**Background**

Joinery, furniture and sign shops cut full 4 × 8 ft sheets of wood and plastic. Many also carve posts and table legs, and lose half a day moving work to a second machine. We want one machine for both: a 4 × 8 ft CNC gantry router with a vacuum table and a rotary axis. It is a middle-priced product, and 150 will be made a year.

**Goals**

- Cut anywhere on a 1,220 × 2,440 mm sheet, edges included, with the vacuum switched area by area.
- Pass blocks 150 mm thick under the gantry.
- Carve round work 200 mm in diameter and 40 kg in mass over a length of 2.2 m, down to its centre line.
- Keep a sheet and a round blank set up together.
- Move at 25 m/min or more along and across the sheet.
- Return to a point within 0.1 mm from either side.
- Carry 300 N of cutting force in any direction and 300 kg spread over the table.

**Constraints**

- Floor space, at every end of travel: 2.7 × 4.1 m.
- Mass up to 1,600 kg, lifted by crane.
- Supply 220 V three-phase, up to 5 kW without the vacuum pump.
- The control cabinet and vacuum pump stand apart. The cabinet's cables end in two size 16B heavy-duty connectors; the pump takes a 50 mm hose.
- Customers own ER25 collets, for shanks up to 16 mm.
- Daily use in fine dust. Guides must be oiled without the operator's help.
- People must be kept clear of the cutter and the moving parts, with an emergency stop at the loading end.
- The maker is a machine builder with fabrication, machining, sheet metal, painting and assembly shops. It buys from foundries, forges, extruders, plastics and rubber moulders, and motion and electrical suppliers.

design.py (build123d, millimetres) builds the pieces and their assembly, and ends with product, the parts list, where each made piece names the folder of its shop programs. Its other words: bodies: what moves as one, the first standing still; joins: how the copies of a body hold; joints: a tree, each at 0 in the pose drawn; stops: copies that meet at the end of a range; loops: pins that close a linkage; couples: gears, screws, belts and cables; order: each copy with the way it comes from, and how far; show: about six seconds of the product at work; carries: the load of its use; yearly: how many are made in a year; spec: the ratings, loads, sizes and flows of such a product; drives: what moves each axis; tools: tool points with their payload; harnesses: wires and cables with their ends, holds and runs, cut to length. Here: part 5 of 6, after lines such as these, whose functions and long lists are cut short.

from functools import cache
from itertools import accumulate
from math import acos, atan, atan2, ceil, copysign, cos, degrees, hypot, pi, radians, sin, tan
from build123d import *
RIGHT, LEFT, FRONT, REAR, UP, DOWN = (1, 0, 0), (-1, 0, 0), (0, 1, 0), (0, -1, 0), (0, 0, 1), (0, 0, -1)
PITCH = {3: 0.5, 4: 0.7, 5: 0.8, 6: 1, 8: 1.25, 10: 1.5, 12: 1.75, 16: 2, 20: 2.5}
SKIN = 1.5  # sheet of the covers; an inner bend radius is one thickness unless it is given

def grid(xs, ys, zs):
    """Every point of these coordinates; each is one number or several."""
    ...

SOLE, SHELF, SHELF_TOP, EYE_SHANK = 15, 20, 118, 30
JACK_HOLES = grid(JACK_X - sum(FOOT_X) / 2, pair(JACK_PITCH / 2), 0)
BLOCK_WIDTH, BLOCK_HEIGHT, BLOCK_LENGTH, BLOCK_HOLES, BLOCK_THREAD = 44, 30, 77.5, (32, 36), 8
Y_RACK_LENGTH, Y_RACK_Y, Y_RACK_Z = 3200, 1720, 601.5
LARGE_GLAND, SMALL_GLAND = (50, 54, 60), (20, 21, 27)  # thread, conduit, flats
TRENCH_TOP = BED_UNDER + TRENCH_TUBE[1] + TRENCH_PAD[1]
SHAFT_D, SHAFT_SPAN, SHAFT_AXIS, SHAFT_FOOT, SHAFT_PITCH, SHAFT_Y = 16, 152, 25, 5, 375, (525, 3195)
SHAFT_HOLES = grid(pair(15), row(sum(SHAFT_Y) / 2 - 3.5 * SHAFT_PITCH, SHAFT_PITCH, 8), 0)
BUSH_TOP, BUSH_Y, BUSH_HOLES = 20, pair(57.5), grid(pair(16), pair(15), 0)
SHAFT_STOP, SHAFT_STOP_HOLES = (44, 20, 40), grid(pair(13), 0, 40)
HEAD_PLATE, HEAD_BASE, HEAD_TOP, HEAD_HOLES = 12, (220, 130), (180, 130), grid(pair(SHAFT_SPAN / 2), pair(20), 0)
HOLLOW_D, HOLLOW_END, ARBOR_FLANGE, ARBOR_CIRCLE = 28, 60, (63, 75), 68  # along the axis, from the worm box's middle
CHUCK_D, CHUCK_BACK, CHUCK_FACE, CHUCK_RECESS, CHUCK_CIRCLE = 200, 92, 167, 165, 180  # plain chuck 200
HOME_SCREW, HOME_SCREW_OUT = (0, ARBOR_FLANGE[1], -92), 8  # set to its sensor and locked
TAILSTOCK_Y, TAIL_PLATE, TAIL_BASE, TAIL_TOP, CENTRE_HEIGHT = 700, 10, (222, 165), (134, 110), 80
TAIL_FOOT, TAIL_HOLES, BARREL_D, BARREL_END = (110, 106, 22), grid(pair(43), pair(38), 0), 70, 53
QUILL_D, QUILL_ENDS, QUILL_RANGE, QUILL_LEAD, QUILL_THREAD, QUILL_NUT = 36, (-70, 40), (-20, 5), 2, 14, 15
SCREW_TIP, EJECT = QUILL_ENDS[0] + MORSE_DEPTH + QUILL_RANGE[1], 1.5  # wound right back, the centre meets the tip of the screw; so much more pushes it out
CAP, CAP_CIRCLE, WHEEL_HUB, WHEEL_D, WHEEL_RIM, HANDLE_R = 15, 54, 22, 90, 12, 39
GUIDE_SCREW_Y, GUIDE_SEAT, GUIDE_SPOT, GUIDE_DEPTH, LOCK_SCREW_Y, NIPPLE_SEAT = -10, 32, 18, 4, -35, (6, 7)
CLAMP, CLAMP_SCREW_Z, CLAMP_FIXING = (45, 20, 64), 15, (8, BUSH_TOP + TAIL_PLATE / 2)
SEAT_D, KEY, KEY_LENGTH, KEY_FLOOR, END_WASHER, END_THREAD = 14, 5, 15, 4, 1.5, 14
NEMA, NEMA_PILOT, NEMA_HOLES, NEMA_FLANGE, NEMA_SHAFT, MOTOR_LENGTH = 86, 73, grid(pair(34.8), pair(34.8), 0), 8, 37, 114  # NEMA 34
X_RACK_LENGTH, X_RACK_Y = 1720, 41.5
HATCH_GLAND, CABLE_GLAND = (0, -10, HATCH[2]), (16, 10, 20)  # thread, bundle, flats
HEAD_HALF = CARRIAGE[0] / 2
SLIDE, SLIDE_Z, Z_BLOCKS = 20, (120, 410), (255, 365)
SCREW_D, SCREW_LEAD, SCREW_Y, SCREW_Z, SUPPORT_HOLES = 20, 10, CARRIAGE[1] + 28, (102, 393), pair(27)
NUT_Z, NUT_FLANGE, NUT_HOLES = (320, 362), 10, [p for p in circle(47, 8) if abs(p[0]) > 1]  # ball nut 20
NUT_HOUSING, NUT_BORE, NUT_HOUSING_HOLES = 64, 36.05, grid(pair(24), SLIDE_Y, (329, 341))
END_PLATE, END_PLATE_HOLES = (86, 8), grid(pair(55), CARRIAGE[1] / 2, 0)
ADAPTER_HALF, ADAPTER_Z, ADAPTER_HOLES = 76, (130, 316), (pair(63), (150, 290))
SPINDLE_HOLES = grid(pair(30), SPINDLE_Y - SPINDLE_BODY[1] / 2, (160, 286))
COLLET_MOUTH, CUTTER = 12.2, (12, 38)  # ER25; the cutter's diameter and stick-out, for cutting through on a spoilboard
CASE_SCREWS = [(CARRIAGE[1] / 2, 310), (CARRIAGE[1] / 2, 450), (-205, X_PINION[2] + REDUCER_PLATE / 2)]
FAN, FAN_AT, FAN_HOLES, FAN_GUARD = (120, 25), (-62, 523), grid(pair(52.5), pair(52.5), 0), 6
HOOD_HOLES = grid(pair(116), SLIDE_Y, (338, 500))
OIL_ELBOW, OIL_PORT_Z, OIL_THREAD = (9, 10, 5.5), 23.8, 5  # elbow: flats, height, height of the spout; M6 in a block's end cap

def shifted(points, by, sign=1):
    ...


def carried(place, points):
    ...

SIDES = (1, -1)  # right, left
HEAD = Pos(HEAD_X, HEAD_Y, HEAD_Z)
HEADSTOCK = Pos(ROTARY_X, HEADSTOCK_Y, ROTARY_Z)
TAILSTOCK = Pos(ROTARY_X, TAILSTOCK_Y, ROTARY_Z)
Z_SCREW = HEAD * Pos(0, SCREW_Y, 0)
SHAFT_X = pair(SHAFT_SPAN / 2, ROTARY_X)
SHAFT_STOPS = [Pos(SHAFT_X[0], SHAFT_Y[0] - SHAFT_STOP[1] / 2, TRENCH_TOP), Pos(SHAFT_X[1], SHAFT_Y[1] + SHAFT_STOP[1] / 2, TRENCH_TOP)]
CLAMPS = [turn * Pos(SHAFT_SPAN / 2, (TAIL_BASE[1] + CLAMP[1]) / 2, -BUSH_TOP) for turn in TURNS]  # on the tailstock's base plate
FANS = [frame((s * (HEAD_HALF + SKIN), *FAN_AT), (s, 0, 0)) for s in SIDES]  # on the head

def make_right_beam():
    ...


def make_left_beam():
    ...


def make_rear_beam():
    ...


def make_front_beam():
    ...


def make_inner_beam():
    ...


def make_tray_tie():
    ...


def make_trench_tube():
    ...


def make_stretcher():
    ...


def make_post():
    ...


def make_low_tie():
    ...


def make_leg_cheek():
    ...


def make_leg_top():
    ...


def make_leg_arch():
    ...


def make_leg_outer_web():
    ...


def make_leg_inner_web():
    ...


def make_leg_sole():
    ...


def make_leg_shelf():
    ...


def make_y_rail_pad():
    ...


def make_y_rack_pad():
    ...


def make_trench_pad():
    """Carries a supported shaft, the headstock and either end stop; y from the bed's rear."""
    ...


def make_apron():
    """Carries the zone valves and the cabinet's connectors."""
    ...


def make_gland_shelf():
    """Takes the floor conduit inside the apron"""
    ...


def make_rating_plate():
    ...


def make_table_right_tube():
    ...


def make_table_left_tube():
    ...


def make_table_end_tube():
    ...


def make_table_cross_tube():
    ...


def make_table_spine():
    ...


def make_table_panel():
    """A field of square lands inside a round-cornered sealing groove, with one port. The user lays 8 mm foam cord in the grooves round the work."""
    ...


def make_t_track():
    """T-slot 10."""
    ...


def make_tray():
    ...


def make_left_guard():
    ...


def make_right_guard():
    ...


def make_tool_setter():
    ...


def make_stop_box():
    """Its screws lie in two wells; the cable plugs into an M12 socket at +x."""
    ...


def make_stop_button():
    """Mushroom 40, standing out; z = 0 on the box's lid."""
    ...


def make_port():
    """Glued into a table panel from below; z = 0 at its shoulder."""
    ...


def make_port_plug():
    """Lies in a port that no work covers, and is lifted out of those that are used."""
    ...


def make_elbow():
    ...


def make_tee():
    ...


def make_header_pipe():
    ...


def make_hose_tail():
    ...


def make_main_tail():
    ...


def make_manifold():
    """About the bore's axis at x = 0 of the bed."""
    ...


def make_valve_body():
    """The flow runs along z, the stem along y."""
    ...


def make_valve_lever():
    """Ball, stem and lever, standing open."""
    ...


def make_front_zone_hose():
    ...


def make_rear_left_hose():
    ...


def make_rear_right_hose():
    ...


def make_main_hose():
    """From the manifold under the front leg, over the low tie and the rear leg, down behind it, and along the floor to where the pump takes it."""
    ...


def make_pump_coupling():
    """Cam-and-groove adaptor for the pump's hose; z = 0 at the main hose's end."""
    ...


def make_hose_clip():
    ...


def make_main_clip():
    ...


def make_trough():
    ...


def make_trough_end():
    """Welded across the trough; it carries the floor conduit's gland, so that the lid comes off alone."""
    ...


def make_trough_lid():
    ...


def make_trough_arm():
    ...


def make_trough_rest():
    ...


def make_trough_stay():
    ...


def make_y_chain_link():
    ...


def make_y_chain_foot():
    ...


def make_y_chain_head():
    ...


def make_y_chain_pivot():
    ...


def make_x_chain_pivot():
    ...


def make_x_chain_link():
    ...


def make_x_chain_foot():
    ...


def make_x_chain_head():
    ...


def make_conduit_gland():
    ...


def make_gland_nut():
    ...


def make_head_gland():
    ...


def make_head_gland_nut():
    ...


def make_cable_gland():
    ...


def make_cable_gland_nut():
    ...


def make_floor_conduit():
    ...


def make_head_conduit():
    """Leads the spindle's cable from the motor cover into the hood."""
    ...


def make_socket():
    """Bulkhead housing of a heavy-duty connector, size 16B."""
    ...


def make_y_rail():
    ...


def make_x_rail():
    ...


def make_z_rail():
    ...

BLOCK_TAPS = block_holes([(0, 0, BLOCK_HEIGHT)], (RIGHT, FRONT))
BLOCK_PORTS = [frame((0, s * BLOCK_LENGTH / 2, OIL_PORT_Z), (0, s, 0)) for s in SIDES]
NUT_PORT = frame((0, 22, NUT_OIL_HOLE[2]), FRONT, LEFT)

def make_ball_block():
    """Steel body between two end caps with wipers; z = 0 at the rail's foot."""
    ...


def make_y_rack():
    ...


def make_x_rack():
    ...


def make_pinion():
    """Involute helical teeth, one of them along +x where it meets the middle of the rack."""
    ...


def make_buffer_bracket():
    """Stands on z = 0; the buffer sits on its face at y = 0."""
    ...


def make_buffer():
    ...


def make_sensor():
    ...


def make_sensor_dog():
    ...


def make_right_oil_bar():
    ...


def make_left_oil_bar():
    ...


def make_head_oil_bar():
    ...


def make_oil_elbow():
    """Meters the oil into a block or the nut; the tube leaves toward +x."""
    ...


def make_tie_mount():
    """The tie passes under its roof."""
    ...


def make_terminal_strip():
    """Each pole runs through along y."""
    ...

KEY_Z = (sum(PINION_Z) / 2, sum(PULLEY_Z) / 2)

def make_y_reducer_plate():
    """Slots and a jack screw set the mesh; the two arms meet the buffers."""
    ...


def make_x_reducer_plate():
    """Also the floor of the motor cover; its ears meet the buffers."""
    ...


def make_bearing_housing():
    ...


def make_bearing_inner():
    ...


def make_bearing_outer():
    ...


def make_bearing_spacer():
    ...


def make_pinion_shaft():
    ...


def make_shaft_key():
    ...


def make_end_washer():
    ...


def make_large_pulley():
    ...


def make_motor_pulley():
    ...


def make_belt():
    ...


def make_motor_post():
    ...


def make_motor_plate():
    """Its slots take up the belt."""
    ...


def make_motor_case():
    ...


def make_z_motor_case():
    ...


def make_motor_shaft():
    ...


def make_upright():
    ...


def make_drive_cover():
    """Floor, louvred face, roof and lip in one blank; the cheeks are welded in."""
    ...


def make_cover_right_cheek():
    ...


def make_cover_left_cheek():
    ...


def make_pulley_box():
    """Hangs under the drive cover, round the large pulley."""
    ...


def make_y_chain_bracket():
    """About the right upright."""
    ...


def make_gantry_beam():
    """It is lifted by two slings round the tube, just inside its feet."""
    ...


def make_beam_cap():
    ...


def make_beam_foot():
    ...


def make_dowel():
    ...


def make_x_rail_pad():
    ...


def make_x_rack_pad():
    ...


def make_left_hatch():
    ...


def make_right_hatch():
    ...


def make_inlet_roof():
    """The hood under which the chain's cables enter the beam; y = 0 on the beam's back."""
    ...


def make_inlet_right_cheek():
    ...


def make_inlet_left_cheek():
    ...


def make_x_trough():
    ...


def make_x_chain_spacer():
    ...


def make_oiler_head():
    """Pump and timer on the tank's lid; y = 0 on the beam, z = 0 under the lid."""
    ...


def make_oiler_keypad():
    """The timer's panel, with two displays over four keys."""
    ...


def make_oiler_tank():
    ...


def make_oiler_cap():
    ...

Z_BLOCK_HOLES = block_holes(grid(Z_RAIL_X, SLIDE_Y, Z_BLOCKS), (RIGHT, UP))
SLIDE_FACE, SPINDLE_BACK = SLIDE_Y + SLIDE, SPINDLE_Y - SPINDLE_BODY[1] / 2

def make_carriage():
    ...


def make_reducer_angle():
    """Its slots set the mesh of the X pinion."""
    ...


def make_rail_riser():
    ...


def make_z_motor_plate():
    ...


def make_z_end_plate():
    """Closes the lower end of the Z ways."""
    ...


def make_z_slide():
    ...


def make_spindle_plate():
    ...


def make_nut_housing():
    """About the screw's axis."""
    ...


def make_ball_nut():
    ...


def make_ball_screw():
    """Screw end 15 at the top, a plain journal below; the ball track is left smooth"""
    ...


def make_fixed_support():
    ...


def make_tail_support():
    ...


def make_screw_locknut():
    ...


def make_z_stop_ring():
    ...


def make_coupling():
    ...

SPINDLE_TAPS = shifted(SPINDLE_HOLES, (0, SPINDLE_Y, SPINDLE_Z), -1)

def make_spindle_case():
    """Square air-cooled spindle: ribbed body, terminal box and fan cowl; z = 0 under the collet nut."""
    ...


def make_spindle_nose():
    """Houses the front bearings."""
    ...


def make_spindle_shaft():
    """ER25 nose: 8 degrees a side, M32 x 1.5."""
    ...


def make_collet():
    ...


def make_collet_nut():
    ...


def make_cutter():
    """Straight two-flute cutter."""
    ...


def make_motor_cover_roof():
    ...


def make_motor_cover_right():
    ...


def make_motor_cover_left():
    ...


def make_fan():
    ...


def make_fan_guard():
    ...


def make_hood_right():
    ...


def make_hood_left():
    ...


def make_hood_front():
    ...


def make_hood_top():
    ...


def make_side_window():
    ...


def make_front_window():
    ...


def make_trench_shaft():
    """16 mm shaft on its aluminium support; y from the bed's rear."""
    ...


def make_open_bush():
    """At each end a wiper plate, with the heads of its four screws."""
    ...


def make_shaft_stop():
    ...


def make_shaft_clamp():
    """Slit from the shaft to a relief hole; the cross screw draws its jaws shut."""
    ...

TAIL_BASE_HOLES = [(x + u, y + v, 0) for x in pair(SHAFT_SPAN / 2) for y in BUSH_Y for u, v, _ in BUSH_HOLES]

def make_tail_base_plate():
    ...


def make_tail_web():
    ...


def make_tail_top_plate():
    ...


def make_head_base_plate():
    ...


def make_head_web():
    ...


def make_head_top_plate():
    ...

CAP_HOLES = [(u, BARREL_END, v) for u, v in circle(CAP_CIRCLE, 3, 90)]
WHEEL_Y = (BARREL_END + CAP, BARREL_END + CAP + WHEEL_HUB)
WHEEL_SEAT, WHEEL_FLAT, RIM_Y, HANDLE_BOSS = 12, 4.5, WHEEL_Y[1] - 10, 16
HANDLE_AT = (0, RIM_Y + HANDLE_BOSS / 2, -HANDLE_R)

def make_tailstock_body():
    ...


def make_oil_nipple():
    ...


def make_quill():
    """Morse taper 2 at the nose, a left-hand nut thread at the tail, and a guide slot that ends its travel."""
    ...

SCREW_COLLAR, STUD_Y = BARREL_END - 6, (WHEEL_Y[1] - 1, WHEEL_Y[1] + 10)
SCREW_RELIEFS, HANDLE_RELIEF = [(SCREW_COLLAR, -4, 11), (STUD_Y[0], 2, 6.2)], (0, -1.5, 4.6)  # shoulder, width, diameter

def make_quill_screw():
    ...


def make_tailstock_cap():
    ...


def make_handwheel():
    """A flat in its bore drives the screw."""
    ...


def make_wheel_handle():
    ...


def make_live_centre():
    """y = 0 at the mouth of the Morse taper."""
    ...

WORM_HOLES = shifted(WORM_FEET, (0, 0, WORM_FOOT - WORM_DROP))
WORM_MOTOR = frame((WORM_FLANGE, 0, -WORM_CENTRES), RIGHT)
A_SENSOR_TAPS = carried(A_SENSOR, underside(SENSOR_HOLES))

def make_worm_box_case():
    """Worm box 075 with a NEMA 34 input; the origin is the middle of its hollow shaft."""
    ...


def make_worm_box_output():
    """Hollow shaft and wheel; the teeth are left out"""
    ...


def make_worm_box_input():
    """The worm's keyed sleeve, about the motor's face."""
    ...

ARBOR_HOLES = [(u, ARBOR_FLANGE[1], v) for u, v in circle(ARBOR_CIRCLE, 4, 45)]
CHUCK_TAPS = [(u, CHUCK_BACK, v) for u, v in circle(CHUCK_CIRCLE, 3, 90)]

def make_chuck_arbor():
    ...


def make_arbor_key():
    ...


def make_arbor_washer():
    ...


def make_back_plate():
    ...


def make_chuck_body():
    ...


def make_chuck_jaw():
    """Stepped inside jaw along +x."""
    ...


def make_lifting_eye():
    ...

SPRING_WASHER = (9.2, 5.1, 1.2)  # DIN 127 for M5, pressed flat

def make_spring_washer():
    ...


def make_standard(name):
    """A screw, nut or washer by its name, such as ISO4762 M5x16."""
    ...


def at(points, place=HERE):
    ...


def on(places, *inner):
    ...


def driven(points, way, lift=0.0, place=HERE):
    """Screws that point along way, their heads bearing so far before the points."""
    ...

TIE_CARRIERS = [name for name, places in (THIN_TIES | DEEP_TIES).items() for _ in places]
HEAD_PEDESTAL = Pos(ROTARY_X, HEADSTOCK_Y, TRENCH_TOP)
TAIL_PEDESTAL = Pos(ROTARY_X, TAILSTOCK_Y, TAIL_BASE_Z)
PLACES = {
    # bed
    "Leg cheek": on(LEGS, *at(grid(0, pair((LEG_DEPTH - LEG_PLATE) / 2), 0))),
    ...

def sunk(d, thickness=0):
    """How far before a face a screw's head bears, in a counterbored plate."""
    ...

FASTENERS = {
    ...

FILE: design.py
    "End plate screw": ("ISO4762 M6x20", driven(END_PLATE_HOLES, UP, END_PLATE[1], HEAD)),
    "Ball nut screw": ("ISO4762 M6x20", driven([(u, v, NUT_Z[1]) for u, v in NUT_HOLES], DOWN, NUT_FLANGE, Z_SCREW)),
    "Z block screw": ("ISO4762 M5x20", driven(Z_BLOCK_HOLES, REAR, sunk(5, SLIDE), HEAD)),
    "Nut housing screw": ("ISO4762 M5x25", driven(NUT_HOUSING_HOLES, REAR, sunk(5, SLIDE), HEAD)),
    "Spindle screw": ("ISO4762 M8x50", driven(SPINDLE_HOLES, FRONT, sunk(8, SPINDLE_BACK - SLIDE_FACE), HEAD)),
    "Spindle plate screw": ("ISO4762 M8x50", driven(grid(ADAPTER_HOLES[0], SPINDLE_BACK, ADAPTER_HOLES[1]), REAR, sunk(8), HEAD)),
    "Motor cover screw": ("ISO7380 M5x10", [k for s in SIDES for k in driven([(s * HEAD_HALF, y, z) for y, z in CASE_SCREWS], (-s, 0, 0), SKIN, HEAD)]),
    "Fan screw": ("ISO7380 M4x20", on(on([HEAD], *FANS), *driven(FAN_HOLES, DOWN, FAN_GUARD))),
    "Hood screw": ("ISO4762 M5x10", driven(HOOD_HOLES, FRONT, SKIN, HEAD)),
    "Hood nut": ("ISO4032 M5", driven(HOOD_HOLES, REAR, SKIN, HEAD)),
    "Shaft screw": ("ISO4762 M5x16", on(at(grid(SHAFT_X, 0, TRENCH_TOP)), *driven(SHAFT_HOLES, DOWN, SHAFT_FOOT))),
    "Stop screw": ("ISO4762 M5x45", on(SHAFT_STOPS, *driven(SHAFT_STOP_HOLES, DOWN, sunk(5)))),
    "Pedestal bolt": ("ISO4762 M10x25", driven(HEAD_HOLES, DOWN, HEAD_PLATE, HEAD_PEDESTAL)),
    "Worm box bolt": ("ISO4017 M10x25", driven(WORM_HOLES, DOWN, 0, HEADSTOCK)),
    "Arbor screw": ("ISO4762 M10x25", driven([(0, -HOLLOW_END, 0)], FRONT, 4, HEADSTOCK)),
    "Back plate screw": ("ISO4762 M8x20", driven(ARBOR_HOLES, REAR, CHUCK_BACK + 4 - 11 - ARBOR_FLANGE[1], HEADSTOCK)),
    "Chuck screw": ("ISO4762 M10x30", driven(CHUCK_TAPS, FRONT, CHUCK_BACK - ARBOR_FLANGE[1], HEADSTOCK)),
    "Home screw": ("ISO4762 M8x20", driven([HOME_SCREW], FRONT, HOME_SCREW_OUT, HEADSTOCK)),
    "Home nut": ("ISO4032 M8", driven([HOME_SCREW], FRONT, 0, HEADSTOCK)),
    "Bush screw": ("ISO4762 M5x20", driven(TAIL_BASE_HOLES, DOWN, TAIL_PLATE + SPRING_WASHER[2], TAIL_PEDESTAL)),
    "Clamp fixing screw": ("ISO4762 M5x25", on(on([TAIL_PEDESTAL], *CLAMPS), *driven([(CLAMP_FIXING[0], CLAMP[1] / 2, CLAMP_FIXING[1])], REAR, sunk(5)))),
    "Clamp screw": ("ISO4762 M8x25", on(on([TAIL_PEDESTAL], *CLAMPS), *driven([(-CLAMP[0] / 2, 0, CLAMP_SCREW_Z)], RIGHT, sunk(8)))),
    "Tailstock screw": ("ISO4762 M8x20", driven(shifted(TAIL_HOLES, (0, 0, -CENTRE_HEIGHT)), DOWN, sunk(8, TAIL_FOOT[2]), TAILSTOCK)),
    "Cap screw": ("ISO4762 M5x20", driven(CAP_HOLES, REAR, sunk(5, CAP), TAILSTOCK)),
    "Guide screw": ("ISO4026 M8x25", driven([(3 - QUILL_D / 2, GUIDE_SCREW_Y, 0)], RIGHT, 25, TAILSTOCK)),
    "Guide nut": ("ISO4032 M8", driven([(0, GUIDE_SCREW_Y, 0)], RIGHT, GUIDE_SEAT, TAILSTOCK)),
    "Quill lock screw": ("ISO4026 M8x16", driven([(QUILL_D / 2 - 0.02, LOCK_SCREW_Y, 0)], LEFT, 16, TAILSTOCK)),
    "Wheel nut": ("ISO7040 M8", driven([(0, WHEEL_Y[1], 0)], REAR, 0, TAILSTOCK)),  # self-locking: it sets the end play
}
PLACES |= {name: places for name, (_, places) in FASTENERS.items()}


def placed(name, piece):
    return [place * piece for place in PLACES[name]]


def fasteners(name):
    return placed(name, make_standard(FASTENERS[name][0]))


if __name__ == "__main__":
    assembly = Compound(children=[
        *placed("Leg cheek", make_leg_cheek()),  # Leg cheek
        *placed("Leg top", make_leg_top()),  # Leg top
        *placed("Leg arch", make_leg_arch()),  # Leg arch
        *placed("Leg outer web", make_leg_outer_web()),  # Leg outer web
        *placed("Leg inner web", make_leg_inner_web()),  # Leg inner web
        *placed("Leg sole", make_leg_sole()),  # Leg sole
        *placed("Leg shelf", make_leg_shelf()),  # Leg shelf
        *placed("Stretcher", make_stretcher()),  # Stretcher
        *placed("Post", make_post()),  # Post
        *placed("Low tie", make_low_tie()),  # Low tie
        *placed("Right beam", make_right_beam()),  # Right beam
        *placed("Left beam", make_left_beam()),  # Left beam
        *placed("Rear beam", make_rear_beam()),  # Rear beam
        *placed("Front beam", make_front_beam()),  # Front beam
        *placed("Inner beam", make_inner_beam()),  # Inner beam
        *placed("Tray tie", make_tray_tie()),  # Tray tie
        *placed("Trench tube", make_trench_tube()),  # Trench tube
        *placed("Trench pad", make_trench_pad()),  # Trench pad
        *placed("Y rail pad", make_y_rail_pad()),  # Y rail pad
        *placed("Y rack pad", make_y_rack_pad()),  # Y rack pad
        *placed("Table right tube", make_table_right_tube()),  # Table right tube
        *placed("Table left tube", make_table_left_tube()),  # Table left tube
        *placed("Table end tube", make_table_end_tube()),  # Table end tube
        *placed("Table cross tube", make_table_cross_tube()),  # Table cross tube
        *placed("Table spine", make_table_spine()),  # Table spine
        *placed("Apron", make_apron()),  # Apron
        *placed("Gland shelf", make_gland_shelf()),  # Gland shelf
        *placed("Trough arm", make_trough_arm()),  # Trough arm
        *placed("Trough rest", make_trough_rest()),  # Trough rest
        *placed("Rating plate", make_rating_plate()),  # Rating plate

        *placed("Lifting eye", make_lifting_eye()),  # Lifting eye
        *placed("Y rail", make_y_rail()),  # Y rail
        *placed("Y rack", make_y_rack()),  # Y rack
        *placed("Buffer bracket", make_buffer_bracket()),  # Buffer bracket
        *placed("Buffer", make_buffer()),  # Buffer
        *placed("Sensor dog", make_sensor_dog()),  # Sensor dog
        *placed("Sensor", make_sensor()),  # Sensor
        *placed("Chuck sensor", make_sensor()),  # Chuck sensor
        *placed("Table panel", make_table_panel()),  # Table panel
        *placed("T track", make_t_track()),  # T track
        *placed("Tray", make_tray()),  # Tray
        *placed("Left guard", make_left_guard()),  # Left guard
        *placed("Right guard", make_right_guard()),  # Right guard
        *placed("Tool setter", make_tool_setter()),  # Tool setter
        *placed("Stop box", make_stop_box()),  # Stop box
        *placed("Stop button", make_stop_button()),  # Stop button
        *placed("Port", make_port()),  # Port
        *placed("Port plug", make_port_plug()),  # Port plug
        *placed("Elbow", make_elbow()),  # Elbow
        *placed("Header pipe", make_header_pipe()),  # Header pipe
        *placed("Tee", make_tee()),  # Tee
        *placed("Hose tail", make_hose_tail()),  # Hose tail
        *placed("Manifold", make_manifold()),  # Manifold
        *placed("Main tail", make_main_tail()),  # Main tail
        *placed("Valve body", make_valve_body()),  # Valve body
        *placed("Valve lever", make_valve_lever()),  # Valve lever
        *placed("Front zone hose", make_front_zone_hose()),  # Front zone hose
        *placed("Rear left hose", make_rear_left_hose()),  # Rear left hose
        *placed("Rear right hose", make_rear_right_hose()),  # Rear right hose
        *placed("Main hose", make_main_hose()),  # Main hose
        *placed("Hose clip", make_hose_clip()),  # Hose clip
        *placed("Main clip", make_main_clip()),  # Main clip
        *placed("Pump coupling", make_pump_coupling()),  # Pump coupling
        *placed("Trough", make_trough()),  # Trough
        *placed("Trough end", make_trough_end()),  # Trough end
        *placed("Trough lid", make_trough_lid()),  # Trough lid
        *placed("Trough stay", make_trough_stay()),  # Trough stay
        *placed("Y chain foot", make_y_chain_foot()),  # Y chain foot
        *placed("Y chain link", make_y_chain_link()),  # Y chain link
        *placed("Y chain head", make_y_chain_head()),  # Y chain head
        *placed("Y chain pivot", make_y_chain_pivot()),  # Y chain pivot
        *placed("X chain foot", make_x_chain_foot()),  # X chain foot
        *placed("X chain link", make_x_chain_link()),  # X chain link
        *placed("X chain head", make_x_chain_head()),  # X chain head
        *placed("X chain pivot", make_x_chain_pivot()),  # X chain pivot
        *placed("Conduit gland", make_conduit_gland()),  # Conduit gland
        *placed("Gland nut", make_gland_nut()),  # Gland nut
        *placed("Floor conduit", make_floor_conduit()),  # Floor conduit
        *placed("Socket", make_socket()),  # Socket
        *placed("Ball block", make_ball_block()),  # Ball block
        *placed("Upright", make_upright()),  # Upright
        *placed("Dowel", make_dowel()),  # Dowel
        *placed("Gantry beam", make_gantry_beam()),  # Gantry beam
        *placed("Beam cap", make_beam_cap()),  # Beam cap
        *placed("Beam foot", make_beam_foot()),  # Beam foot
        *placed("X rail pad", make_x_rail_pad()),  # X rail pad
        *placed("X rack pad", make_x_rack_pad()),  # X rack pad
        *placed("X rail", make_x_rail()),  # X rail
        *placed("X rack", make_x_rack()),  # X rack
        *placed("Left hatch", make_left_hatch()),  # Left hatch
        *placed("Right hatch", make_right_hatch()),  # Right hatch
        *placed("Cable gland", make_cable_gland()),  # Cable gland
        *placed("Cable gland nut", make_cable_gland_nut()),  # Cable gland nut
        *placed("Inlet roof", make_inlet_roof()),  # Inlet roof
        *placed("Inlet right cheek", make_inlet_right_cheek()),  # Inlet right cheek
        *placed("Inlet left cheek", make_inlet_left_cheek()),  # Inlet left cheek
        *placed("X trough", make_x_trough()),  # X trough
        *placed("Y chain bracket", make_y_chain_bracket()),  # Y chain bracket
        *placed("Drive cover", make_drive_cover()),  # Drive cover
        *placed("Cover right cheek", make_cover_right_cheek()),  # Cover right cheek
        *placed("Cover left cheek", make_cover_left_cheek()),  # Cover left cheek
        *placed("Pulley box", make_pulley_box()),  # Pulley box
        *placed("Oiler head", make_oiler_head()),  # Oiler head
        *placed("Oiler tank", make_oiler_tank()),  # Oiler tank
        *placed("Oiler cap", make_oiler_cap()),  # Oiler cap
        *placed("Oiler keypad", make_oiler_keypad()),  # Oiler keypad
        *placed("Right oil bar", make_right_oil_bar()),  # Right oil bar
        *placed("Left oil bar", make_left_oil_bar()),  # Left oil bar
        *placed("Head oil bar", make_head_oil_bar()),  # Head oil bar
        *placed("Oil elbow", make_oil_elbow()),  # Oil elbow
        *placed("Tie mount", make_tie_mount()),  # Tie mount
        *placed("Terminal strip", make_terminal_strip()),  # Terminal strip
        *placed("Y reducer plate", make_y_reducer_plate()),  # Y reducer plate
        *placed("X reducer plate", make_x_reducer_plate()),  # X reducer plate
        *placed("Bearing housing", make_bearing_housing()),  # Bearing housing
        *placed("Bearing outer", make_bearing_outer()),  # Bearing outer
        *placed("Bearing inner", make_bearing_inner()),  # Bearing inner
        *placed("Bearing spacer", make_bearing_spacer()),  # Bearing spacer
        *placed("Pinion shaft", make_pinion_shaft()),  # Pinion shaft
        *placed("Shaft key", make_shaft_key()),  # Shaft key
        *placed("Y pinion", make_pinion()),  # Y pinion
        *placed("X pinion", make_pinion()),  # X pinion
        *placed("Large pulley", make_large_pulley()),  # Large pulley
        *placed("End washer", make_end_washer()),  # End washer
        *placed("Lock washer", make_spring_washer()),  # Lock washer
        *placed("Motor post", make_motor_post()),  # Motor post
        *placed("Motor plate", make_motor_plate()),  # Motor plate
        *placed("Motor case", make_motor_case()),  # Motor case
        *placed("Motor shaft", make_motor_shaft()),  # Motor shaft
        *placed("Motor pulley", make_motor_pulley()),  # Motor pulley
        *placed("Belt", make_belt()),  # Belt
        *placed("Carriage", make_carriage()),  # Carriage
        *placed("Reducer angle", make_reducer_angle()),  # Reducer angle
        *placed("X chain spacer", make_x_chain_spacer()),  # X chain spacer
        *placed("Rail riser", make_rail_riser()),  # Rail riser
        *placed("Z rail", make_z_rail()),  # Z rail
        *placed("Z motor plate", make_z_motor_plate()),  # Z motor plate
        *placed("Z end plate", make_z_end_plate()),  # Z end plate
        *placed("Fixed support", make_fixed_support()),  # Fixed support
        *placed("Tail support", make_tail_support()),  # Tail support
        *placed("Ball screw", make_ball_screw()),  # Ball screw
        *placed("Ball nut", make_ball_nut()),  # Ball nut
        *placed("Screw locknut", make_screw_locknut()),  # Screw locknut
        *placed("Z stop ring", make_z_stop_ring()),  # Z stop ring
        *placed("Coupling", make_coupling()),  # Coupling
        *placed("Z motor case", make_z_motor_case()),  # Z motor case
        *placed("Z motor shaft", make_motor_shaft()),  # Z motor shaft
        *placed("Nut housing", make_nut_housing()),  # Nut housing
        *placed("Z slide", make_z_slide()),  # Z slide
        *placed("Spindle plate", make_spindle_plate()),  # Spindle plate
        *placed("Spindle case", make_spindle_case()),  # Spindle case
        *placed("Spindle nose", make_spindle_nose()),  # Spindle nose
        *placed("Spindle shaft", make_spindle_shaft()),  # Spindle shaft
        *placed("Collet", make_collet()),  # Collet
        *placed("Collet nut", make_collet_nut()),  # Collet nut
        *placed("Cutter", make_cutter()),  # Cutter
        *placed("Motor cover roof", make_motor_cover_roof()),  # Motor cover roof
        *placed("Motor cover right", make_motor_cover_right()),  # Motor cover right
        *placed("Motor cover left", make_motor_cover_left()),  # Motor cover left
        *placed("Fan", make_fan()),  # Fan
        *placed("Fan guard", make_fan_guard()),  # Fan guard
        *placed("Head gland", make_head_gland()),  # Head gland
        *placed("Head gland nut", make_head_gland_nut()),  # Head gland nut
        *placed("Head conduit", make_head_conduit()),  # Head conduit
        *placed("Hood right", make_hood_right()),  # Hood right
        *placed("Hood left", make_hood_left()),  # Hood left
        *placed("Hood front", make_hood_front()),  # Hood front
        *placed("Hood top", make_hood_top()),  # Hood top
        *placed("Side window", make_side_window()),  # Side window
        *placed("Front window", make_front_window()),  # Front window
        *placed("Trench shaft", make_trench_shaft()),  # Trench shaft
        *placed("Shaft stop", make_shaft_stop()),  # Shaft stop
        *placed("Head base plate", make_head_base_plate()),  # Head base plate
        *placed("Head web", make_head_web()),  # Head web
        *placed("Head top plate", make_head_top_plate()),  # Head top plate
        *placed("Worm box case", make_worm_box_case()),  # Worm box case
        *placed("Worm box output", make_worm_box_output()),  # Worm box output
        *placed("Worm box input", make_worm_box_input()),  # Worm box input
        *placed("Chuck arbor", make_chuck_arbor()),  # Chuck arbor
        *placed("Arbor key", make_arbor_key()),  # Arbor key
        *placed("Arbor washer", make_arbor_washer()),  # Arbor washer
        *placed("Back plate", make_back_plate()),  # Back plate
        *placed("Chuck body", make_chuck_body()),  # Chuck body
        *placed("Chuck jaw", make_chuck_jaw()),  # Chuck jaw
        *placed("Open bush", make_open_bush()),  # Open bush
        *placed("Spring washer", make_spring_washer()),  # Spring washer
        *placed("Tail base plate", make_tail_base_plate()),  # Tail base plate
        *placed("Tail web", make_tail_web()),  # Tail web
        *placed("Tail top plate", make_tail_top_plate()),  # Tail top plate
        *placed("Shaft clamp", make_shaft_clamp()),  # Shaft clamp
        *placed("Tailstock body", make_tailstock_body()),  # Tailstock body
        *placed("Oil nipple", make_oil_nipple()),  # Oil nipple
        *placed("Quill", make_quill()),  # Quill
        *placed("Live centre", make_live_centre()),  # Live centre
        *placed("Quill screw", make_quill_screw()),  # Quill screw
        *placed("Tailstock cap", make_tailstock_cap()),  # Tailstock cap
        *placed("Handwheel", make_handwheel()),  # Handwheel
        *placed("Wheel handle", make_wheel_handle()),  # Wheel handle
        *fasteners("Jack screw"),  # Jack screw
        *fasteners("Jack nut"),  # Jack nut
        *fasteners("Y rail screw"),  # Y rail screw
        *fasteners("Y rack screw"),  # Y rack screw
        *fasteners("Bracket screw"),  # Bracket screw
        *fasteners("Dog screw"),  # Dog screw
        *fasteners("Sensor screw"),  # Sensor screw
        *fasteners("Panel screw"),  # Panel screw
        *fasteners("Track screw"),  # Track screw
        *fasteners("Tray screw"),  # Tray screw
        *fasteners("Guard screw"),  # Guard screw
        *fasteners("Right guard screw"),  # Right guard screw
        *fasteners("Setter screw"),  # Setter screw
        *fasteners("Stop box screw"),  # Stop box screw
        *fasteners("Manifold screw"),  # Manifold screw
        *fasteners("Socket screw"),  # Socket screw
        *fasteners("Trough screw"),  # Trough screw
        *fasteners("Lid screw"),  # Lid screw
        *fasteners("Stay screw"),  # Stay screw
        *fasteners("Stay nut"),  # Stay nut
        *fasteners("Chain screw"),  # Chain screw
        *fasteners("Chain head screw"),  # Chain head screw
        *fasteners("Y block screw"),  # Y block screw
        *fasteners("Beam bolt"),  # Beam bolt
        *fasteners("X rail screw"),  # X rail screw
        *fasteners("X rack screw"),  # X rack screw
        *fasteners("Hatch screw"),  # Hatch screw
        *fasteners("Inlet screw"),  # Inlet screw
        *fasteners("X trough screw"),  # X trough screw
        *fasteners("Oiler screw"),  # Oiler screw
        *fasteners("Oil bar screw"),  # Oil bar screw
        *fasteners("Tie screw"),  # Tie screw
        *fasteners("Long tie screw"),  # Long tie screw
        *fasteners("Strip screw"),  # Strip screw
        *fasteners("Earth screw"),  # Earth screw
        *fasteners("Earth nut"),  # Earth nut
        *fasteners("Chain bracket screw"),  # Chain bracket screw
        *fasteners("Plate washer"),  # Plate washer
        *fasteners("Plate bolt"),  # Plate bolt
        *fasteners("Mesh screw"),  # Mesh screw
        *fasteners("Mesh nut"),  # Mesh nut
        *fasteners("Cover screw"),  # Cover screw
        *fasteners("Housing screw"),  # Housing screw
        *fasteners("End screw"),  # End screw
        *fasteners("Post washer"),  # Post washer
        *fasteners("Post screw"),  # Post screw
        *fasteners("Motor screw"),  # Motor screw
        *fasteners("Pulley set screw"),  # Pulley set screw
        *fasteners("X block screw"),  # X block screw
        *fasteners("Angle screw"),  # Angle screw
        *fasteners("Z rail screw"),  # Z rail screw
        *fasteners("Support screw"),  # Support screw
        *fasteners("Z plate screw"),  # Z plate screw
        *fasteners("End plate screw"),  # End plate screw
        *fasteners("Ball nut screw"),  # Ball nut screw
        *fasteners("Z block screw"),  # Z block screw
        *fasteners("Nut housing screw"),  # Nut housing screw
        *fasteners("Spindle screw"),  # Spindle screw
        *fasteners("Spindle plate screw"),  # Spindle plate screw
        *fasteners("Motor cover screw"),  # Motor cover screw
        *fasteners("Fan screw"),  # Fan screw
        *fasteners("Hood screw"),  # Hood screw
        *fasteners("Hood nut"),  # Hood nut
        *fasteners("Shaft screw"),  # Shaft screw
        *fasteners("Stop screw"),  # Stop screw
        *fasteners("Pedestal bolt"),  # Pedestal bolt
        *fasteners("Worm box bolt"),  # Worm box bolt
        *fasteners("Arbor screw"),  # Arbor screw
        *fasteners("Back plate screw"),  # Back plate screw
        *fasteners("Chuck screw"),  # Chuck screw
        *fasteners("Home screw"),  # Home screw
        *fasteners("Home nut"),  # Home nut
        *fasteners("Bush screw"),  # Bush screw
        *fasteners("Clamp fixing screw"),  # Clamp fixing screw
        *fasteners("Clamp screw"),  # Clamp screw
        *fasteners("Tailstock screw"),  # Tailstock screw
        *fasteners("Cap screw"),  # Cap screw
        *fasteners("Guide screw"),  # Guide screw
        *fasteners("Guide nut"),  # Guide nut
        *fasteners("Quill lock screw"),  # Quill lock screw
        *fasteners("Wheel nut"),  # Wheel nut
    ])


# ================================================================ product
def copies(*names):
    """Copy names: "Belt" gives all of them, "Belt-2" one, and "Post screw 2/3" the second of three equal shares."""
    found = []
    for name in names:
        piece, _, share = name.rpartition(" ")
        if "/" in share:
            k, n = map(int, share.split("/"))
            size = len(PLACES[piece]) // n
            found += [f"{piece}-{i + 1}" for i in range((k - 1) * size, k * size)]
        else:
            found += [f"{name}-{i + 1}" for i in range(len(PLACES[name]))] if name in PLACES else [name]
    return found


def numbered(name, first, last):
    return [f"{name}-{k}" for k in range(first, last + 1)]


def mounts(*carriers):
    """The tie mounts on these pieces."""
    return [copy for copy, carrier in zip(copies("Tie mount"), TIE_CARRIERS) if carrier in carriers]


def mount_screws(*carriers):
    return [copy for copy, carrier in zip(copies("Tie screw", "Long tie screw"), TIE_CARRIERS) if carrier in carriers]


def tie_sets(*carriers):
    return mounts(*carriers) + mount_screws(*carriers)


def place_of(copy):
    name, _, number = copy.rpartition("-")
    return PLACES[name][int(number) - 1]


def point(place, p=(0, 0, 0)):
    return [round(v, 4) for v in (place * Pos(*p)).position]


def way_of(place, way=UP):
    return [round(b - a, 4) + 0.0 for a, b in zip(place.position, (place * Pos(*way)).position)]


def made(material, finish, *names):
    return {name: {"folder": name.lower().replace(" ", "_"), "material": material, "finish": finish} for name in names}


def bought(unit, finish, material, grams, **more):
    return {"bought": unit, "finish": finish, "material": material, "grams": grams, **more}


def thread(start, way, d, depth, male=False, pitch=None):
    return {"male": male, "d": d, "pitch": pitch or PITCH[d], "from": list(start), "to": list(Vector(start) + Vector(way) * depth)}


def tapped(points, way, d, depth):
    return [thread(p, way, d, depth) for p in points]


BEIGE, GREEN, BLACK = "#c9bca0 paint", "#14685c paint", "black plastic"
S235, DC01, ALLOY = "mild steel S235", "steel DC01", "aluminium 6061-T6"
MOTOR, Z_MOTOR_UNIT = "stepper motor NEMA 34, 4.2 A, 8.5 N m", "stepper motor NEMA 34, 4.2 A, 4.5 N m, with 24 V brake"
Y_RACK_SET, X_RACK_SET = (f"helical rack and pinion set, module 1.5, {length} long, 20 teeth" for length in (Y_RACK_LENGTH, X_RACK_LENGTH))
BALL_SCREW, WORM_BOX, CHUCK = "ball screw 20 x 10 with flanged nut", "worm gearbox 075, 30:1, NEMA 34 input", "three-jaw scroll chuck 200"
SPINDLE_UNIT, COLLET_SET = "air-cooled spindle motor 3 kW 220 V 18000 rpm, ER25", "ER25 collet 12 with nut"
VALVE, OILER_UNIT, GUIDE = "PVC ball valve 40", "timer oil pump 220 V 20 W, 0.8 litres", "linear guide size 20"
HOSE, Y_CHAIN_UNIT, X_CHAIN_UNIT = "spiral polyurethane suction hose", "energy chain 35 x 60, radius 105", "energy chain 20 x 54, radius 58"
BEARING_UNIT = "ball bearing 6202-2RS C3, sealed and greased"
STOP_UNIT = "emergency stop button in its box, latching, two break contacts, 24 V"

PIECES = {
    **made(S235, BEIGE, "Leg cheek", "Leg top", "Leg arch", "Leg outer web", "Leg inner web", "Leg sole", "Leg shelf", "Stretcher", "Post", "Low tie", "Right beam",
           "Left beam", "Rear beam", "Front beam", "Inner beam", "Tray tie", "Trench tube", "Trench pad", "Y rail pad", "Y rack pad", "Table right tube", "Table left tube",
           "Table end tube", "Table cross tube", "Table spine", "Apron", "Gland shelf", "Trough arm", "Trough rest", "Gantry beam", "Beam cap", "Beam foot", "X rail pad", "X rack pad",
           "Left hatch", "Right hatch", "Y chain bracket", "Head base plate", "Head web", "Head top plate", "Tail base plate", "Tail web", "Tail top plate"),
    **made(DC01, BEIGE, "Inlet roof", "Inlet right cheek", "Inlet left cheek"),
    **made(DC01, GREEN, "Tray", "Left guard", "Right guard", "Trough", "Trough end", "Trough lid", "X trough", "Drive cover", "Cover right cheek", "Cover left cheek", "Pulley box",
           "Motor cover roof", "Motor cover right", "Motor cover left", "Hood right", "Hood left", "Hood front", "Hood top"),
    **made(S235, GREEN, "Z end plate"),
    **made(S235, "zinc steel", "Trough stay", "Sensor dog", "Arbor washer"),
    **made(S235, "blackened steel", "Shaft stop", "Shaft clamp", "Tailstock cap"),
    **made("aluminium A356", "aluminium", "Buffer bracket", "Handwheel"),
    **made("cast iron", BEIGE, "Upright"),
    **made("cast iron", "#2f8568 paint", "Tailstock body"),
    **made("steel C45", "steel", "Pinion shaft", "Bearing spacer", "Chuck arbor", "Back plate", "Quill", "Quill screw", "Wheel handle"),
    **made(ALLOY, "aluminium", "Y reducer plate", "X reducer plate", "Bearing housing", "Large pulley", "Motor post", "Motor plate", "Carriage",
           "Reducer angle", "X chain spacer", "Rail riser", "Z motor plate", "Nut housing", "Z slide", "Spindle plate", "Port plug"),
    **made("aluminium 6063-T6", "aluminium", "T track"),
    **made("aluminium 5052-H32", "black paint", "Rating plate"),
    **made("phenolic laminate", "#4c4b4d plastic", "Table panel"),
    **made("PVC", "grey plastic", "Port", "Header pipe", "Hose tail", "Main tail", "Manifold"),
    **made("acrylic", "#1c1a1c plastic", "Side window", "Front window"),
    **{name: {"bought": standard, "finish": "blackened steel" if standard.startswith("ISO4762") else "zinc steel"} for name, (standard, _) in FASTENERS.items()},
    "Dowel": {"bought": "ISO2338 8x24"},
    "Bearing inner": bought(BEARING_UNIT, "steel", "bearing steel 100Cr6", 12),
    "Bearing outer": bought(BEARING_UNIT, "steel", "bearing steel 100Cr6", 33),
    "Lifting eye": bought("lifting eye bolt DIN 580 M20", "zinc steel", "steel", 450, threads=[thread((0, 0, 0), DOWN, 20, EYE_SHANK, True)]),
    "Y rail": bought(GUIDE + " rail, 3280 long", "steel", "steel", 7250),
    "X rail": bought(GUIDE + " rail, 2020 long", "steel", "steel", 4460),
    "Z rail": bought(GUIDE + " rail, 400 long", "steel", "steel", 880),
    "Ball block": bought(GUIDE + " square ball block with wipers", "steel", "steel", 300,
                         threads=tapped(BLOCK_TAPS, DOWN, 5, BLOCK_THREAD) + [thread(port.position, way_of(port, DOWN), 6, OIL_THREAD + 1) for port in BLOCK_PORTS]),
    "Y rack": bought(Y_RACK_SET, "steel", "steel", 10900),
    "Y pinion": bought(Y_RACK_SET, "blackened steel", "steel", 95),
    "X rack": bought(X_RACK_SET, "blackened steel", "steel", 5850),
    "X pinion": bought(X_RACK_SET, "blackened steel", "steel", 95),
    "Buffer": bought("polyurethane buffer 40 x 25 with M8 stud", "#c2a032 plastic", "rubber PU", 45, threads=[thread((0, 0, 0), DOWN, 8, 12, True)]),
    **{name: bought(f"inductive proximity sensor 24 V, block type, 4 mm, {eye} sensing", "orange plastic", "PBT-GF30", 40) for name, eye in (("Sensor", "top"), ("Chuck sensor", "front"))},
    "Tool setter": bought("tool length setter 24 V on a post", "steel", "steel", 900),
    "Stop box": bought(STOP_UNIT, "yellow plastic", "PC", 150),
    "Stop button": bought(STOP_UNIT, "red plastic", "PC", 25),
    "Elbow": bought("PVC elbow 40", "grey plastic", "PVC", 75),
    "Tee": bought("PVC tee 40", "grey plastic", "PVC", 100),
    "Valve body": bought(VALVE, "grey plastic", "PVC", 300),
    "Valve lever": bought(VALVE, "red plastic", "PVC", 110),
    "Front zone hose": bought(HOSE + " 40, 425 long", "#b9ad98 plastic", "TPU", 280),
    "Rear left hose": bought(HOSE + " 40, 2410 long", "#b9ad98 plastic", "TPU", 1620),
    "Rear right hose": bought(HOSE + " 40, 2410 long", "#b9ad98 plastic", "TPU", 1620),
    "Main hose": bought(HOSE + " 50, 5000 long", "#b9ad98 plastic", "TPU", 4500),
    "Pump coupling": bought("cam-and-groove hose adaptor, tail 50", BLACK, "PP-GF30", 85),
    "Hose clip": bought("worm-drive hose clip 40 to 60", "steel", "stainless steel 304", 25),
    "Main clip": bought("worm-drive hose clip 50 to 70", "steel", "stainless steel 304", 28),
    **{f"Y chain {part}": bought(Y_CHAIN_UNIT, "#262626 plastic", "PA6-GF30", grams) for part, grams in (("foot", 65), ("link", 78), ("head", 65))},
    **{f"X chain {part}": bought(X_CHAIN_UNIT, "#262626 plastic", "PA6-GF30", grams) for part, grams in (("foot", 30), ("link", 35), ("head", 30))},
    "Y chain pivot": bought(Y_CHAIN_UNIT, "yellow plastic", "acetal (POM)", 1.5),
    "X chain pivot": bought(X_CHAIN_UNIT, "yellow plastic", "acetal (POM)", 0.7),
    "Conduit gland": bought("conduit gland M50 for conduit 54", BLACK, "PA6", 55, threads=[thread((0, 0, 0), DOWN, LARGE_GLAND[0], 12, True, 1.5)]),
    "Gland nut": bought("gland locknut M50", BLACK, "PA6", 10, threads=[thread((0, 0, 0), UP, LARGE_GLAND[0], 7, False, 1.5)]),
    "Floor conduit": bought("corrugated conduit 54", "#262626 plastic", "PA6", 290, flexible=True),
    "Head gland": bought("conduit gland M20 for conduit 21", BLACK, "PA6", 14, threads=[thread((0, 0, 0), DOWN, SMALL_GLAND[0], 12, True, 1.5)]),
    "Head gland nut": bought("gland locknut M20", BLACK, "PA6", 2.5, threads=[thread((0, 0, 0), UP, SMALL_GLAND[0], 7, False, 1.5)]),
    "Head conduit": bought("corrugated conduit 21", "#262626 plastic", "PA6", 25, flexible=True),
    "Cable gland": bought("cable gland M16", BLACK, "PA6", 8, threads=[thread((0, 0, 0), DOWN, CABLE_GLAND[0], 10, True, 1.5)]),
    "Cable gland nut": bought("gland locknut M16", BLACK, "PA6", 1.2, threads=[thread((0, 0, 0), UP, CABLE_GLAND[0], 7, False, 1.5)]),
    "Socket": bought("heavy-duty connector, bulkhead housing 16B with coded male insert, 32 contacts, 16 A", "#303030 paint", "aluminium A380", 200),
    "Oiler head": bought(OILER_UNIT, "#e6e4dc plastic", "ABS", 1900),
    "Oiler tank": bought(OILER_UNIT, "clear", "PC", 180),
    "Oiler keypad": bought(OILER_UNIT, "#1c86c8 plastic", "PC", 6),
    "Oiler cap": bought(OILER_UNIT, "yellow plastic", "PP", 10),
    **{name: bought(f"oil distributor, {ways} ways, push-in 4", "brass", "brass C360", 190) for name, ways in (("Right oil bar", 4), ("Left oil bar", 2), ("Head oil bar", 5))},
    "Oil elbow": bought("metering oil elbow M6, push-in 4", "brass", "brass C360", 8, threads=[thread((0, 0, 0), DOWN, 6, OIL_THREAD, True)]),
    "Tie mount": bought("saddle cable tie mount for M4", BLACK, "PA6", 2),
    "Terminal strip": bought("terminal strip, 7 poles, 2.5 mm2", "#e6e4dc plastic", "PA6 V0", 30),
    "Shaft key": bought("parallel key DIN 6885 5 x 5 x 15", "steel", "steel C45", 3),
    "Arbor key": bought("parallel key DIN 6885 8 x 7 x 80", "steel", "steel C45", 35),
    "End washer": bought("wide washer 5.3 x 20 x 1.5", "zinc steel", "steel", 3),
    "Motor case": bought(MOTOR, "#55565a paint", "steel", 3820),
    "Motor shaft": bought(MOTOR, "steel", "steel", 80),
    "Z motor case": bought(Z_MOTOR_UNIT, "#55565a paint", "steel", 3070),
    "Z motor shaft": bought(Z_MOTOR_UNIT, "steel", "steel", 80),
    "Motor pulley": bought("timing pulley 5M, 20 teeth, flanged, bore 14", "aluminium", ALLOY, 35, threads=[thread((-SEAT_D / 2, 0, KEY_Z[1]), LEFT, 4, 6.5)]),
    "Belt": bought("timing belt 400-5M-15", "black rubber", "rubber CR", 25),
    "Ball screw": bought(BALL_SCREW, "steel", "steel", 820, threads=[thread((0, 0, SCREW_Z[1] + 40), DOWN, 15, 12, True, 1)]),
    "Ball nut": bought(BALL_SCREW, "steel", "steel", 330, threads=[thread(NUT_PORT.position, REAR, 6, OIL_THREAD + 1)]),
    "Screw locknut": bought("bearing locknut M15x1", "blackened steel", "steel", 18, threads=[thread((0, 0, 0), UP, 15, 8, False, 1)]),
    "Fixed support": bought("screw support BK15 with paired angular-contact bearings", "blackened steel", "steel", 600),
    "Tail support": bought("screw support BF15 with ball bearing", "blackened steel", "steel", 400),
    "Z stop ring": bought("polyurethane buffer ring 20 x 34 x 15", "#c2a032 plastic", "rubber PU", 11),
    "Coupling": bought("clamp coupling 40 x 50, bores 12 and 14", "aluminium", ALLOY, 140),
    "Spindle case": bought(SPINDLE_UNIT, "aluminium", "aluminium 6063-T6", 6850, threads=tapped(SPINDLE_TAPS, FRONT, 8, 17)),
    "Spindle nose": bought(SPINDLE_UNIT, "blackened steel", "steel", 1100),
    "Spindle shaft": bought(SPINDLE_UNIT, "steel", "steel", 450, threads=[thread((0, 0, COLLET_MOUTH), UP, 32, 14, True, 1.5)]),
    "Collet": bought(COLLET_SET, "steel", "spring steel", 60),
    "Collet nut": bought(COLLET_SET, "blackened steel", "steel", 110, threads=[thread((0, 0, 21), DOWN, 32, 12, False, 1.5)]),
    "Cutter": bought("carbide router cutter 12 x 74", "steel", "tungsten carbide", 100),
    "Fan": bought("fan 120 x 25, 24 V 4 W, with M4 inserts", BLACK, "PBT-GF30", 160, threads=tapped(FAN_HOLES, UP, 4, FAN[1])),
    "Fan guard": bought("fan guard 120", BLACK, "ABS", 45),
    "Trench shaft": bought("supported linear shaft 16, 2670 long", "steel", "steel", 6800),
    **{name: bought("spring washer DIN 127 for M5", "blackened steel", "spring steel", 0.4) for name in ("Spring washer", "Lock washer")},
    "Open bush": bought("open linear bush unit 16 with dry-running plastic liner and wipers", "aluminium", ALLOY, 140, threads=tapped(shifted(BUSH_HOLES, (0, 0, BUSH_TOP)), DOWN, 5, 12)),
    "Worm box case": bought(WORM_BOX, "#c6c6c2 paint", "aluminium A380", 5500,
                            threads=tapped(carried(WORM_MOTOR, NEMA_HOLES), LEFT, 6, 12) + tapped(A_SENSOR_TAPS, DOWN, 3, 9)),
    "Worm box output": bought(WORM_BOX, "blackened steel", "steel", 2750),
    "Worm box input": bought(WORM_BOX, "steel", "steel", 730),
    "Chuck body": bought(CHUCK, "steel", "steel", 14000, threads=tapped(CHUCK_TAPS, FRONT, 10, 18)),
    "Chuck jaw": bought(CHUCK, "steel", "steel", 800),
    "Live centre": bought("live centre, Morse taper 2", "steel", "steel", 340),
    "Oil nipple": bought("press-in ball oiler 6", "brass", "brass C360", 1),
}
PIECES["Cap screw"]["finish"] = "zinc steel"
PIECES["Leg sole"]["threads"] = tapped(JACK_HOLES, UP, 16, SOLE)
PIECES["Leg shelf"]["threads"] = tapped([(0, 0, 0)], UP, 20, SHELF)
PIECES["Tailstock body"]["threads"] = [thread((-GUIDE_SEAT, GUIDE_SCREW_Y, 0), RIGHT, 8, GUIDE_SEAT - QUILL_D / 2)]
PIECES["Quill"]["threads"] = [thread((0, QUILL_NUT, 0), FRONT, QUILL_THREAD, QUILL_ENDS[1] - QUILL_NUT, False, QUILL_LEAD)]
PIECES["Quill screw"]["threads"] = [thread((0, SCREW_TIP, 0), FRONT, QUILL_THREAD, SCREW_COLLAR + SCREW_RELIEFS[0][1] - SCREW_TIP, True, QUILL_LEAD), thread((0, STUD_Y[1], 0), REAR, 8, 9, True)]
PIECES["Handwheel"]["threads"] = [thread(HANDLE_AT, REAR, 6, HANDLE_BOSS)]
PIECES["Wheel handle"]["threads"] = [thread((0, -10, 0), FRONT, 6, 8.5, True)]

# ---- what moves as one
DRIVE_NAMES = ("right", "left", "x")
PINIONS, RACKS, REDUCER_PLATES = (copies(f"Y {name}", f"X {name}") for name in ("pinion", "rack", "reducer plate"))


def third(k, *names):
    return copies(*[f"{name} {k + 1}/3" for name in names])


def pinned(axis):
    """The fixed end of an energy chain and each of its links, with the two pivots that it grips."""
    links = copies(f"{axis} chain foot", f"{axis} chain link")
    return [[link, *copies(f"{axis} chain pivot {k}/{len(links)}")] for k, link in enumerate(links, 1)]


def reducer_case(k):
    return [REDUCER_PLATES[k], f"Motor case-{k + 1}"] + copies(f"Motor screw {k + 1}/5", f"Sensor-{k + 1}", f"Sensor screw {k + 1}/5") + third(
        k, "Bearing housing", "Bearing outer", "Housing screw", "Motor post", "Motor plate", "Post washer", "Post screw", "Belt")


BODIES = {
    "bed": copies("Right beam"),
    "gantry": reducer_case(0) + reducer_case(1) + pinned("X")[0] + numbered("Oil elbow", 1, 4) + tie_sets("bracket", "x trough", "upright", "sole", "y plate") + copies(
        "Ball block 1/3", "Upright", "Dowel", "Gantry beam", "Beam cap", "Beam foot", "X rail pad", "X rack pad", "X rail", "X rack", "Left hatch", "Right hatch", "Cable gland-1", "Cable gland nut-1",
        "Inlet roof", "Inlet right cheek", "Inlet left cheek", "X trough", "Y chain head", "Y chain bracket", "Drive cover", "Cover right cheek", "Cover left cheek",
        "Pulley box", "Oiler head", "Oiler tank", "Oiler cap", "Oiler keypad", "Right oil bar", "Left oil bar",
        "Oil bar screw 1/2", "Earth screw-2", "Buffer bracket 3/3", "Buffer 3/3", "Bracket screw 3/3", "Sensor dog-3", "Dog screw 3/4", "Chain screw 2/3", "Chain screw 3/3",
        "Y block screw", "Beam bolt", "X rail screw", "X rack screw", "Hatch screw", "Inlet screw", "X trough screw", "Oiler screw", "Chain bracket screw", "Plate washer 1/5",
        "Plate washer 2/5", "Plate washer 3/5", "Plate washer 4/5", "Plate bolt", "Mesh screw", "Mesh nut", "Cover screw"),
    "head": reducer_case(2) + numbered("Oil elbow", 5, 8) + tie_sets("spacer", "x plate", "carriage", "z plate") + copies(
        "Head oil bar-1", "Oil bar screw 3/4", "Terminal strip", "Strip screw", "Earth screw-3",
        "Ball block 2/3", "Carriage", "Reducer angle", "X chain spacer", "X chain head", "Chain head screw", "Rail riser", "Z rail", "Z motor plate", "Z end plate", "Fixed support", "Tail support",
        "Z motor case", "Motor screw 5/5", "Sensor-4", "Sensor screw 4/5", "Motor cover roof", "Motor cover right", "Motor cover left", "Fan", "Fan guard", "Hood right", "Hood left",
        "Hood front", "Hood top", "Side window", "Front window", "X block screw", "Angle screw", "Plate washer 5/5", "Z rail screw", "Support screw", "Z plate screw", "End plate screw",
        "Motor cover screw", "Fan screw", "Hood screw", "Hood nut", "Head gland", "Head gland nut", "Head conduit"),
    "slide": copies("Ball block 3/3", "Ball nut", "Nut housing", "Z slide", "Spindle plate", "Spindle case", "Spindle nose", "Head oil bar-2", "Oil bar screw 4/4", "Ball nut screw", "Z block screw",
                    "Nut housing screw", "Spindle screw", "Spindle plate screw", "Sensor dog-4", "Dog screw 4/4") + tie_sets("slide") + numbered("Oil elbow", 9, 13),
    "z screw": copies("Ball screw", "Screw locknut", "Z stop ring", "Coupling", "Z motor shaft"),
    "spindle": copies("Spindle shaft", "Collet", "Collet nut", "Cutter"),
    **{f"{name} pinion": [PINIONS[k]] + third(k, "Pinion shaft", "Bearing inner", "Bearing spacer", "Shaft key", "Large pulley", "End washer", "Lock washer", "End screw") for k, name in enumerate(DRIVE_NAMES)},
    **{f"{name} rotor": [f"Motor shaft-{k + 1}"] + third(k, "Motor pulley", "Pulley set screw") for k, name in enumerate(DRIVE_NAMES)},
    "chuck": copies("Worm box output", "Chuck arbor", "Arbor key", "Arbor washer", "Arbor screw", "Back plate", "Back plate screw", "Chuck body", "Chuck screw", "Home screw", "Home nut"),
    "worm": copies("Worm box input", "Motor shaft-4"),
    **{f"jaw {k}": [f"Chuck jaw-{k}"] for k in (1, 2, 3)},
    "tailstock": copies("Open bush", "Spring washer", "Tail base plate", "Tail web", "Tail top plate", "Shaft clamp", "Tailstock body", "Oil nipple", "Tailstock cap", "Bush screw", "Clamp fixing screw",
                        "Clamp screw", "Tailstock screw", "Cap screw", "Guide screw", "Guide nut", "Quill lock screw"),
    "quill": copies("Quill", "Live centre"),
    "handwheel": copies("Quill screw", "Handwheel", "Wheel handle", "Wheel nut"),
    "stop button": copies("Stop button"),
    **{f"valve {k}": [f"Valve lever-{k}"] for k in (1, 2, 3, 4)},
    **{link[0].lower(): link for axis in "YX" for link in pinned(axis)[1:]},
}


# The set screws of the pulleys and the screws that turn with the chuck take thread-locking compound, which is not listed
def joined(kind, one, *others):
    return [[a, b, kind] for a in copies(one) for b in copies(*others)]


def paired(kind, ones, others):
    return [[a, b, kind] for a, b in zip(copies(*ones), copies(*others), strict=True)]


def leg_welds(k):
    cheeks, share = f"Leg cheek {k}/2", lambda name: f"{name} {k}/2"
    return joined("weld", cheeks, *map(share, ("Leg top", "Leg arch", "Leg outer web", "Leg inner web", "Leg sole", "Leg shelf")))


ZONE_HOSES = ("Rear left hose", "Rear right hose", "Front zone hose")
VALVE_HOSES = ("Front zone hose-1", "Rear left hose", "Rear right hose", "Front zone hose-2")
JOINS = [
    *leg_welds(1), *leg_welds(2),
    *joined("weld", "Stretcher", "Leg cheek-2", "Leg cheek-3", "Low tie"),
    *paired("weld", ["Post"], ["Stretcher"]), *paired("weld", ["Post"], ["Right beam", "Left beam"]),
    *joined("weld", "Leg top", "Right beam", "Left beam", "Inner beam"),
    *joined("weld", "Rear beam", "Right beam", "Left beam", "Inner beam", "Trench tube"),
    *joined("weld", "Front beam", "Right beam", "Left beam", "Inner beam", "Trench tube"),
    *joined("weld", "Tray tie", "Inner beam", "Right beam"),
    *paired("weld", ["Trench pad"], ["Trench tube"]),
    *paired("weld", ["Y rail pad", "Y rack pad"], ["Right beam", "Left beam"] * 2),
    *paired("weld", ["Table right tube", "Table left tube"], ["Right beam", "Inner beam"]),
    *joined("weld", "Table right tube", "Table end tube", "Table cross tube"), *joined("weld", "Table left tube", "Table end tube", "Table cross tube"),
    *paired("weld", ["Table spine"], ["Table end tube-1", "Table cross tube-1", "Table cross tube-2", "Table cross tube 2/2"]),
    *paired("weld", ["Table spine"], ["Table cross tube 1/2", "Table cross tube-5", "Table cross tube-6", "Table end tube-2"]),
    *joined("weld", "Apron", "Leg cheek-4", "Front beam", "Gland shelf"),
    *joined("weld", "Trough arm", "Stretcher-1"), *joined("weld", "Trough rest", "Leg shelf-1"), *joined("weld", "Trough end", "Trough"),
    *joined("weld", "Gantry beam", "Beam cap", "Beam foot", "X rail pad", "X rack pad"),
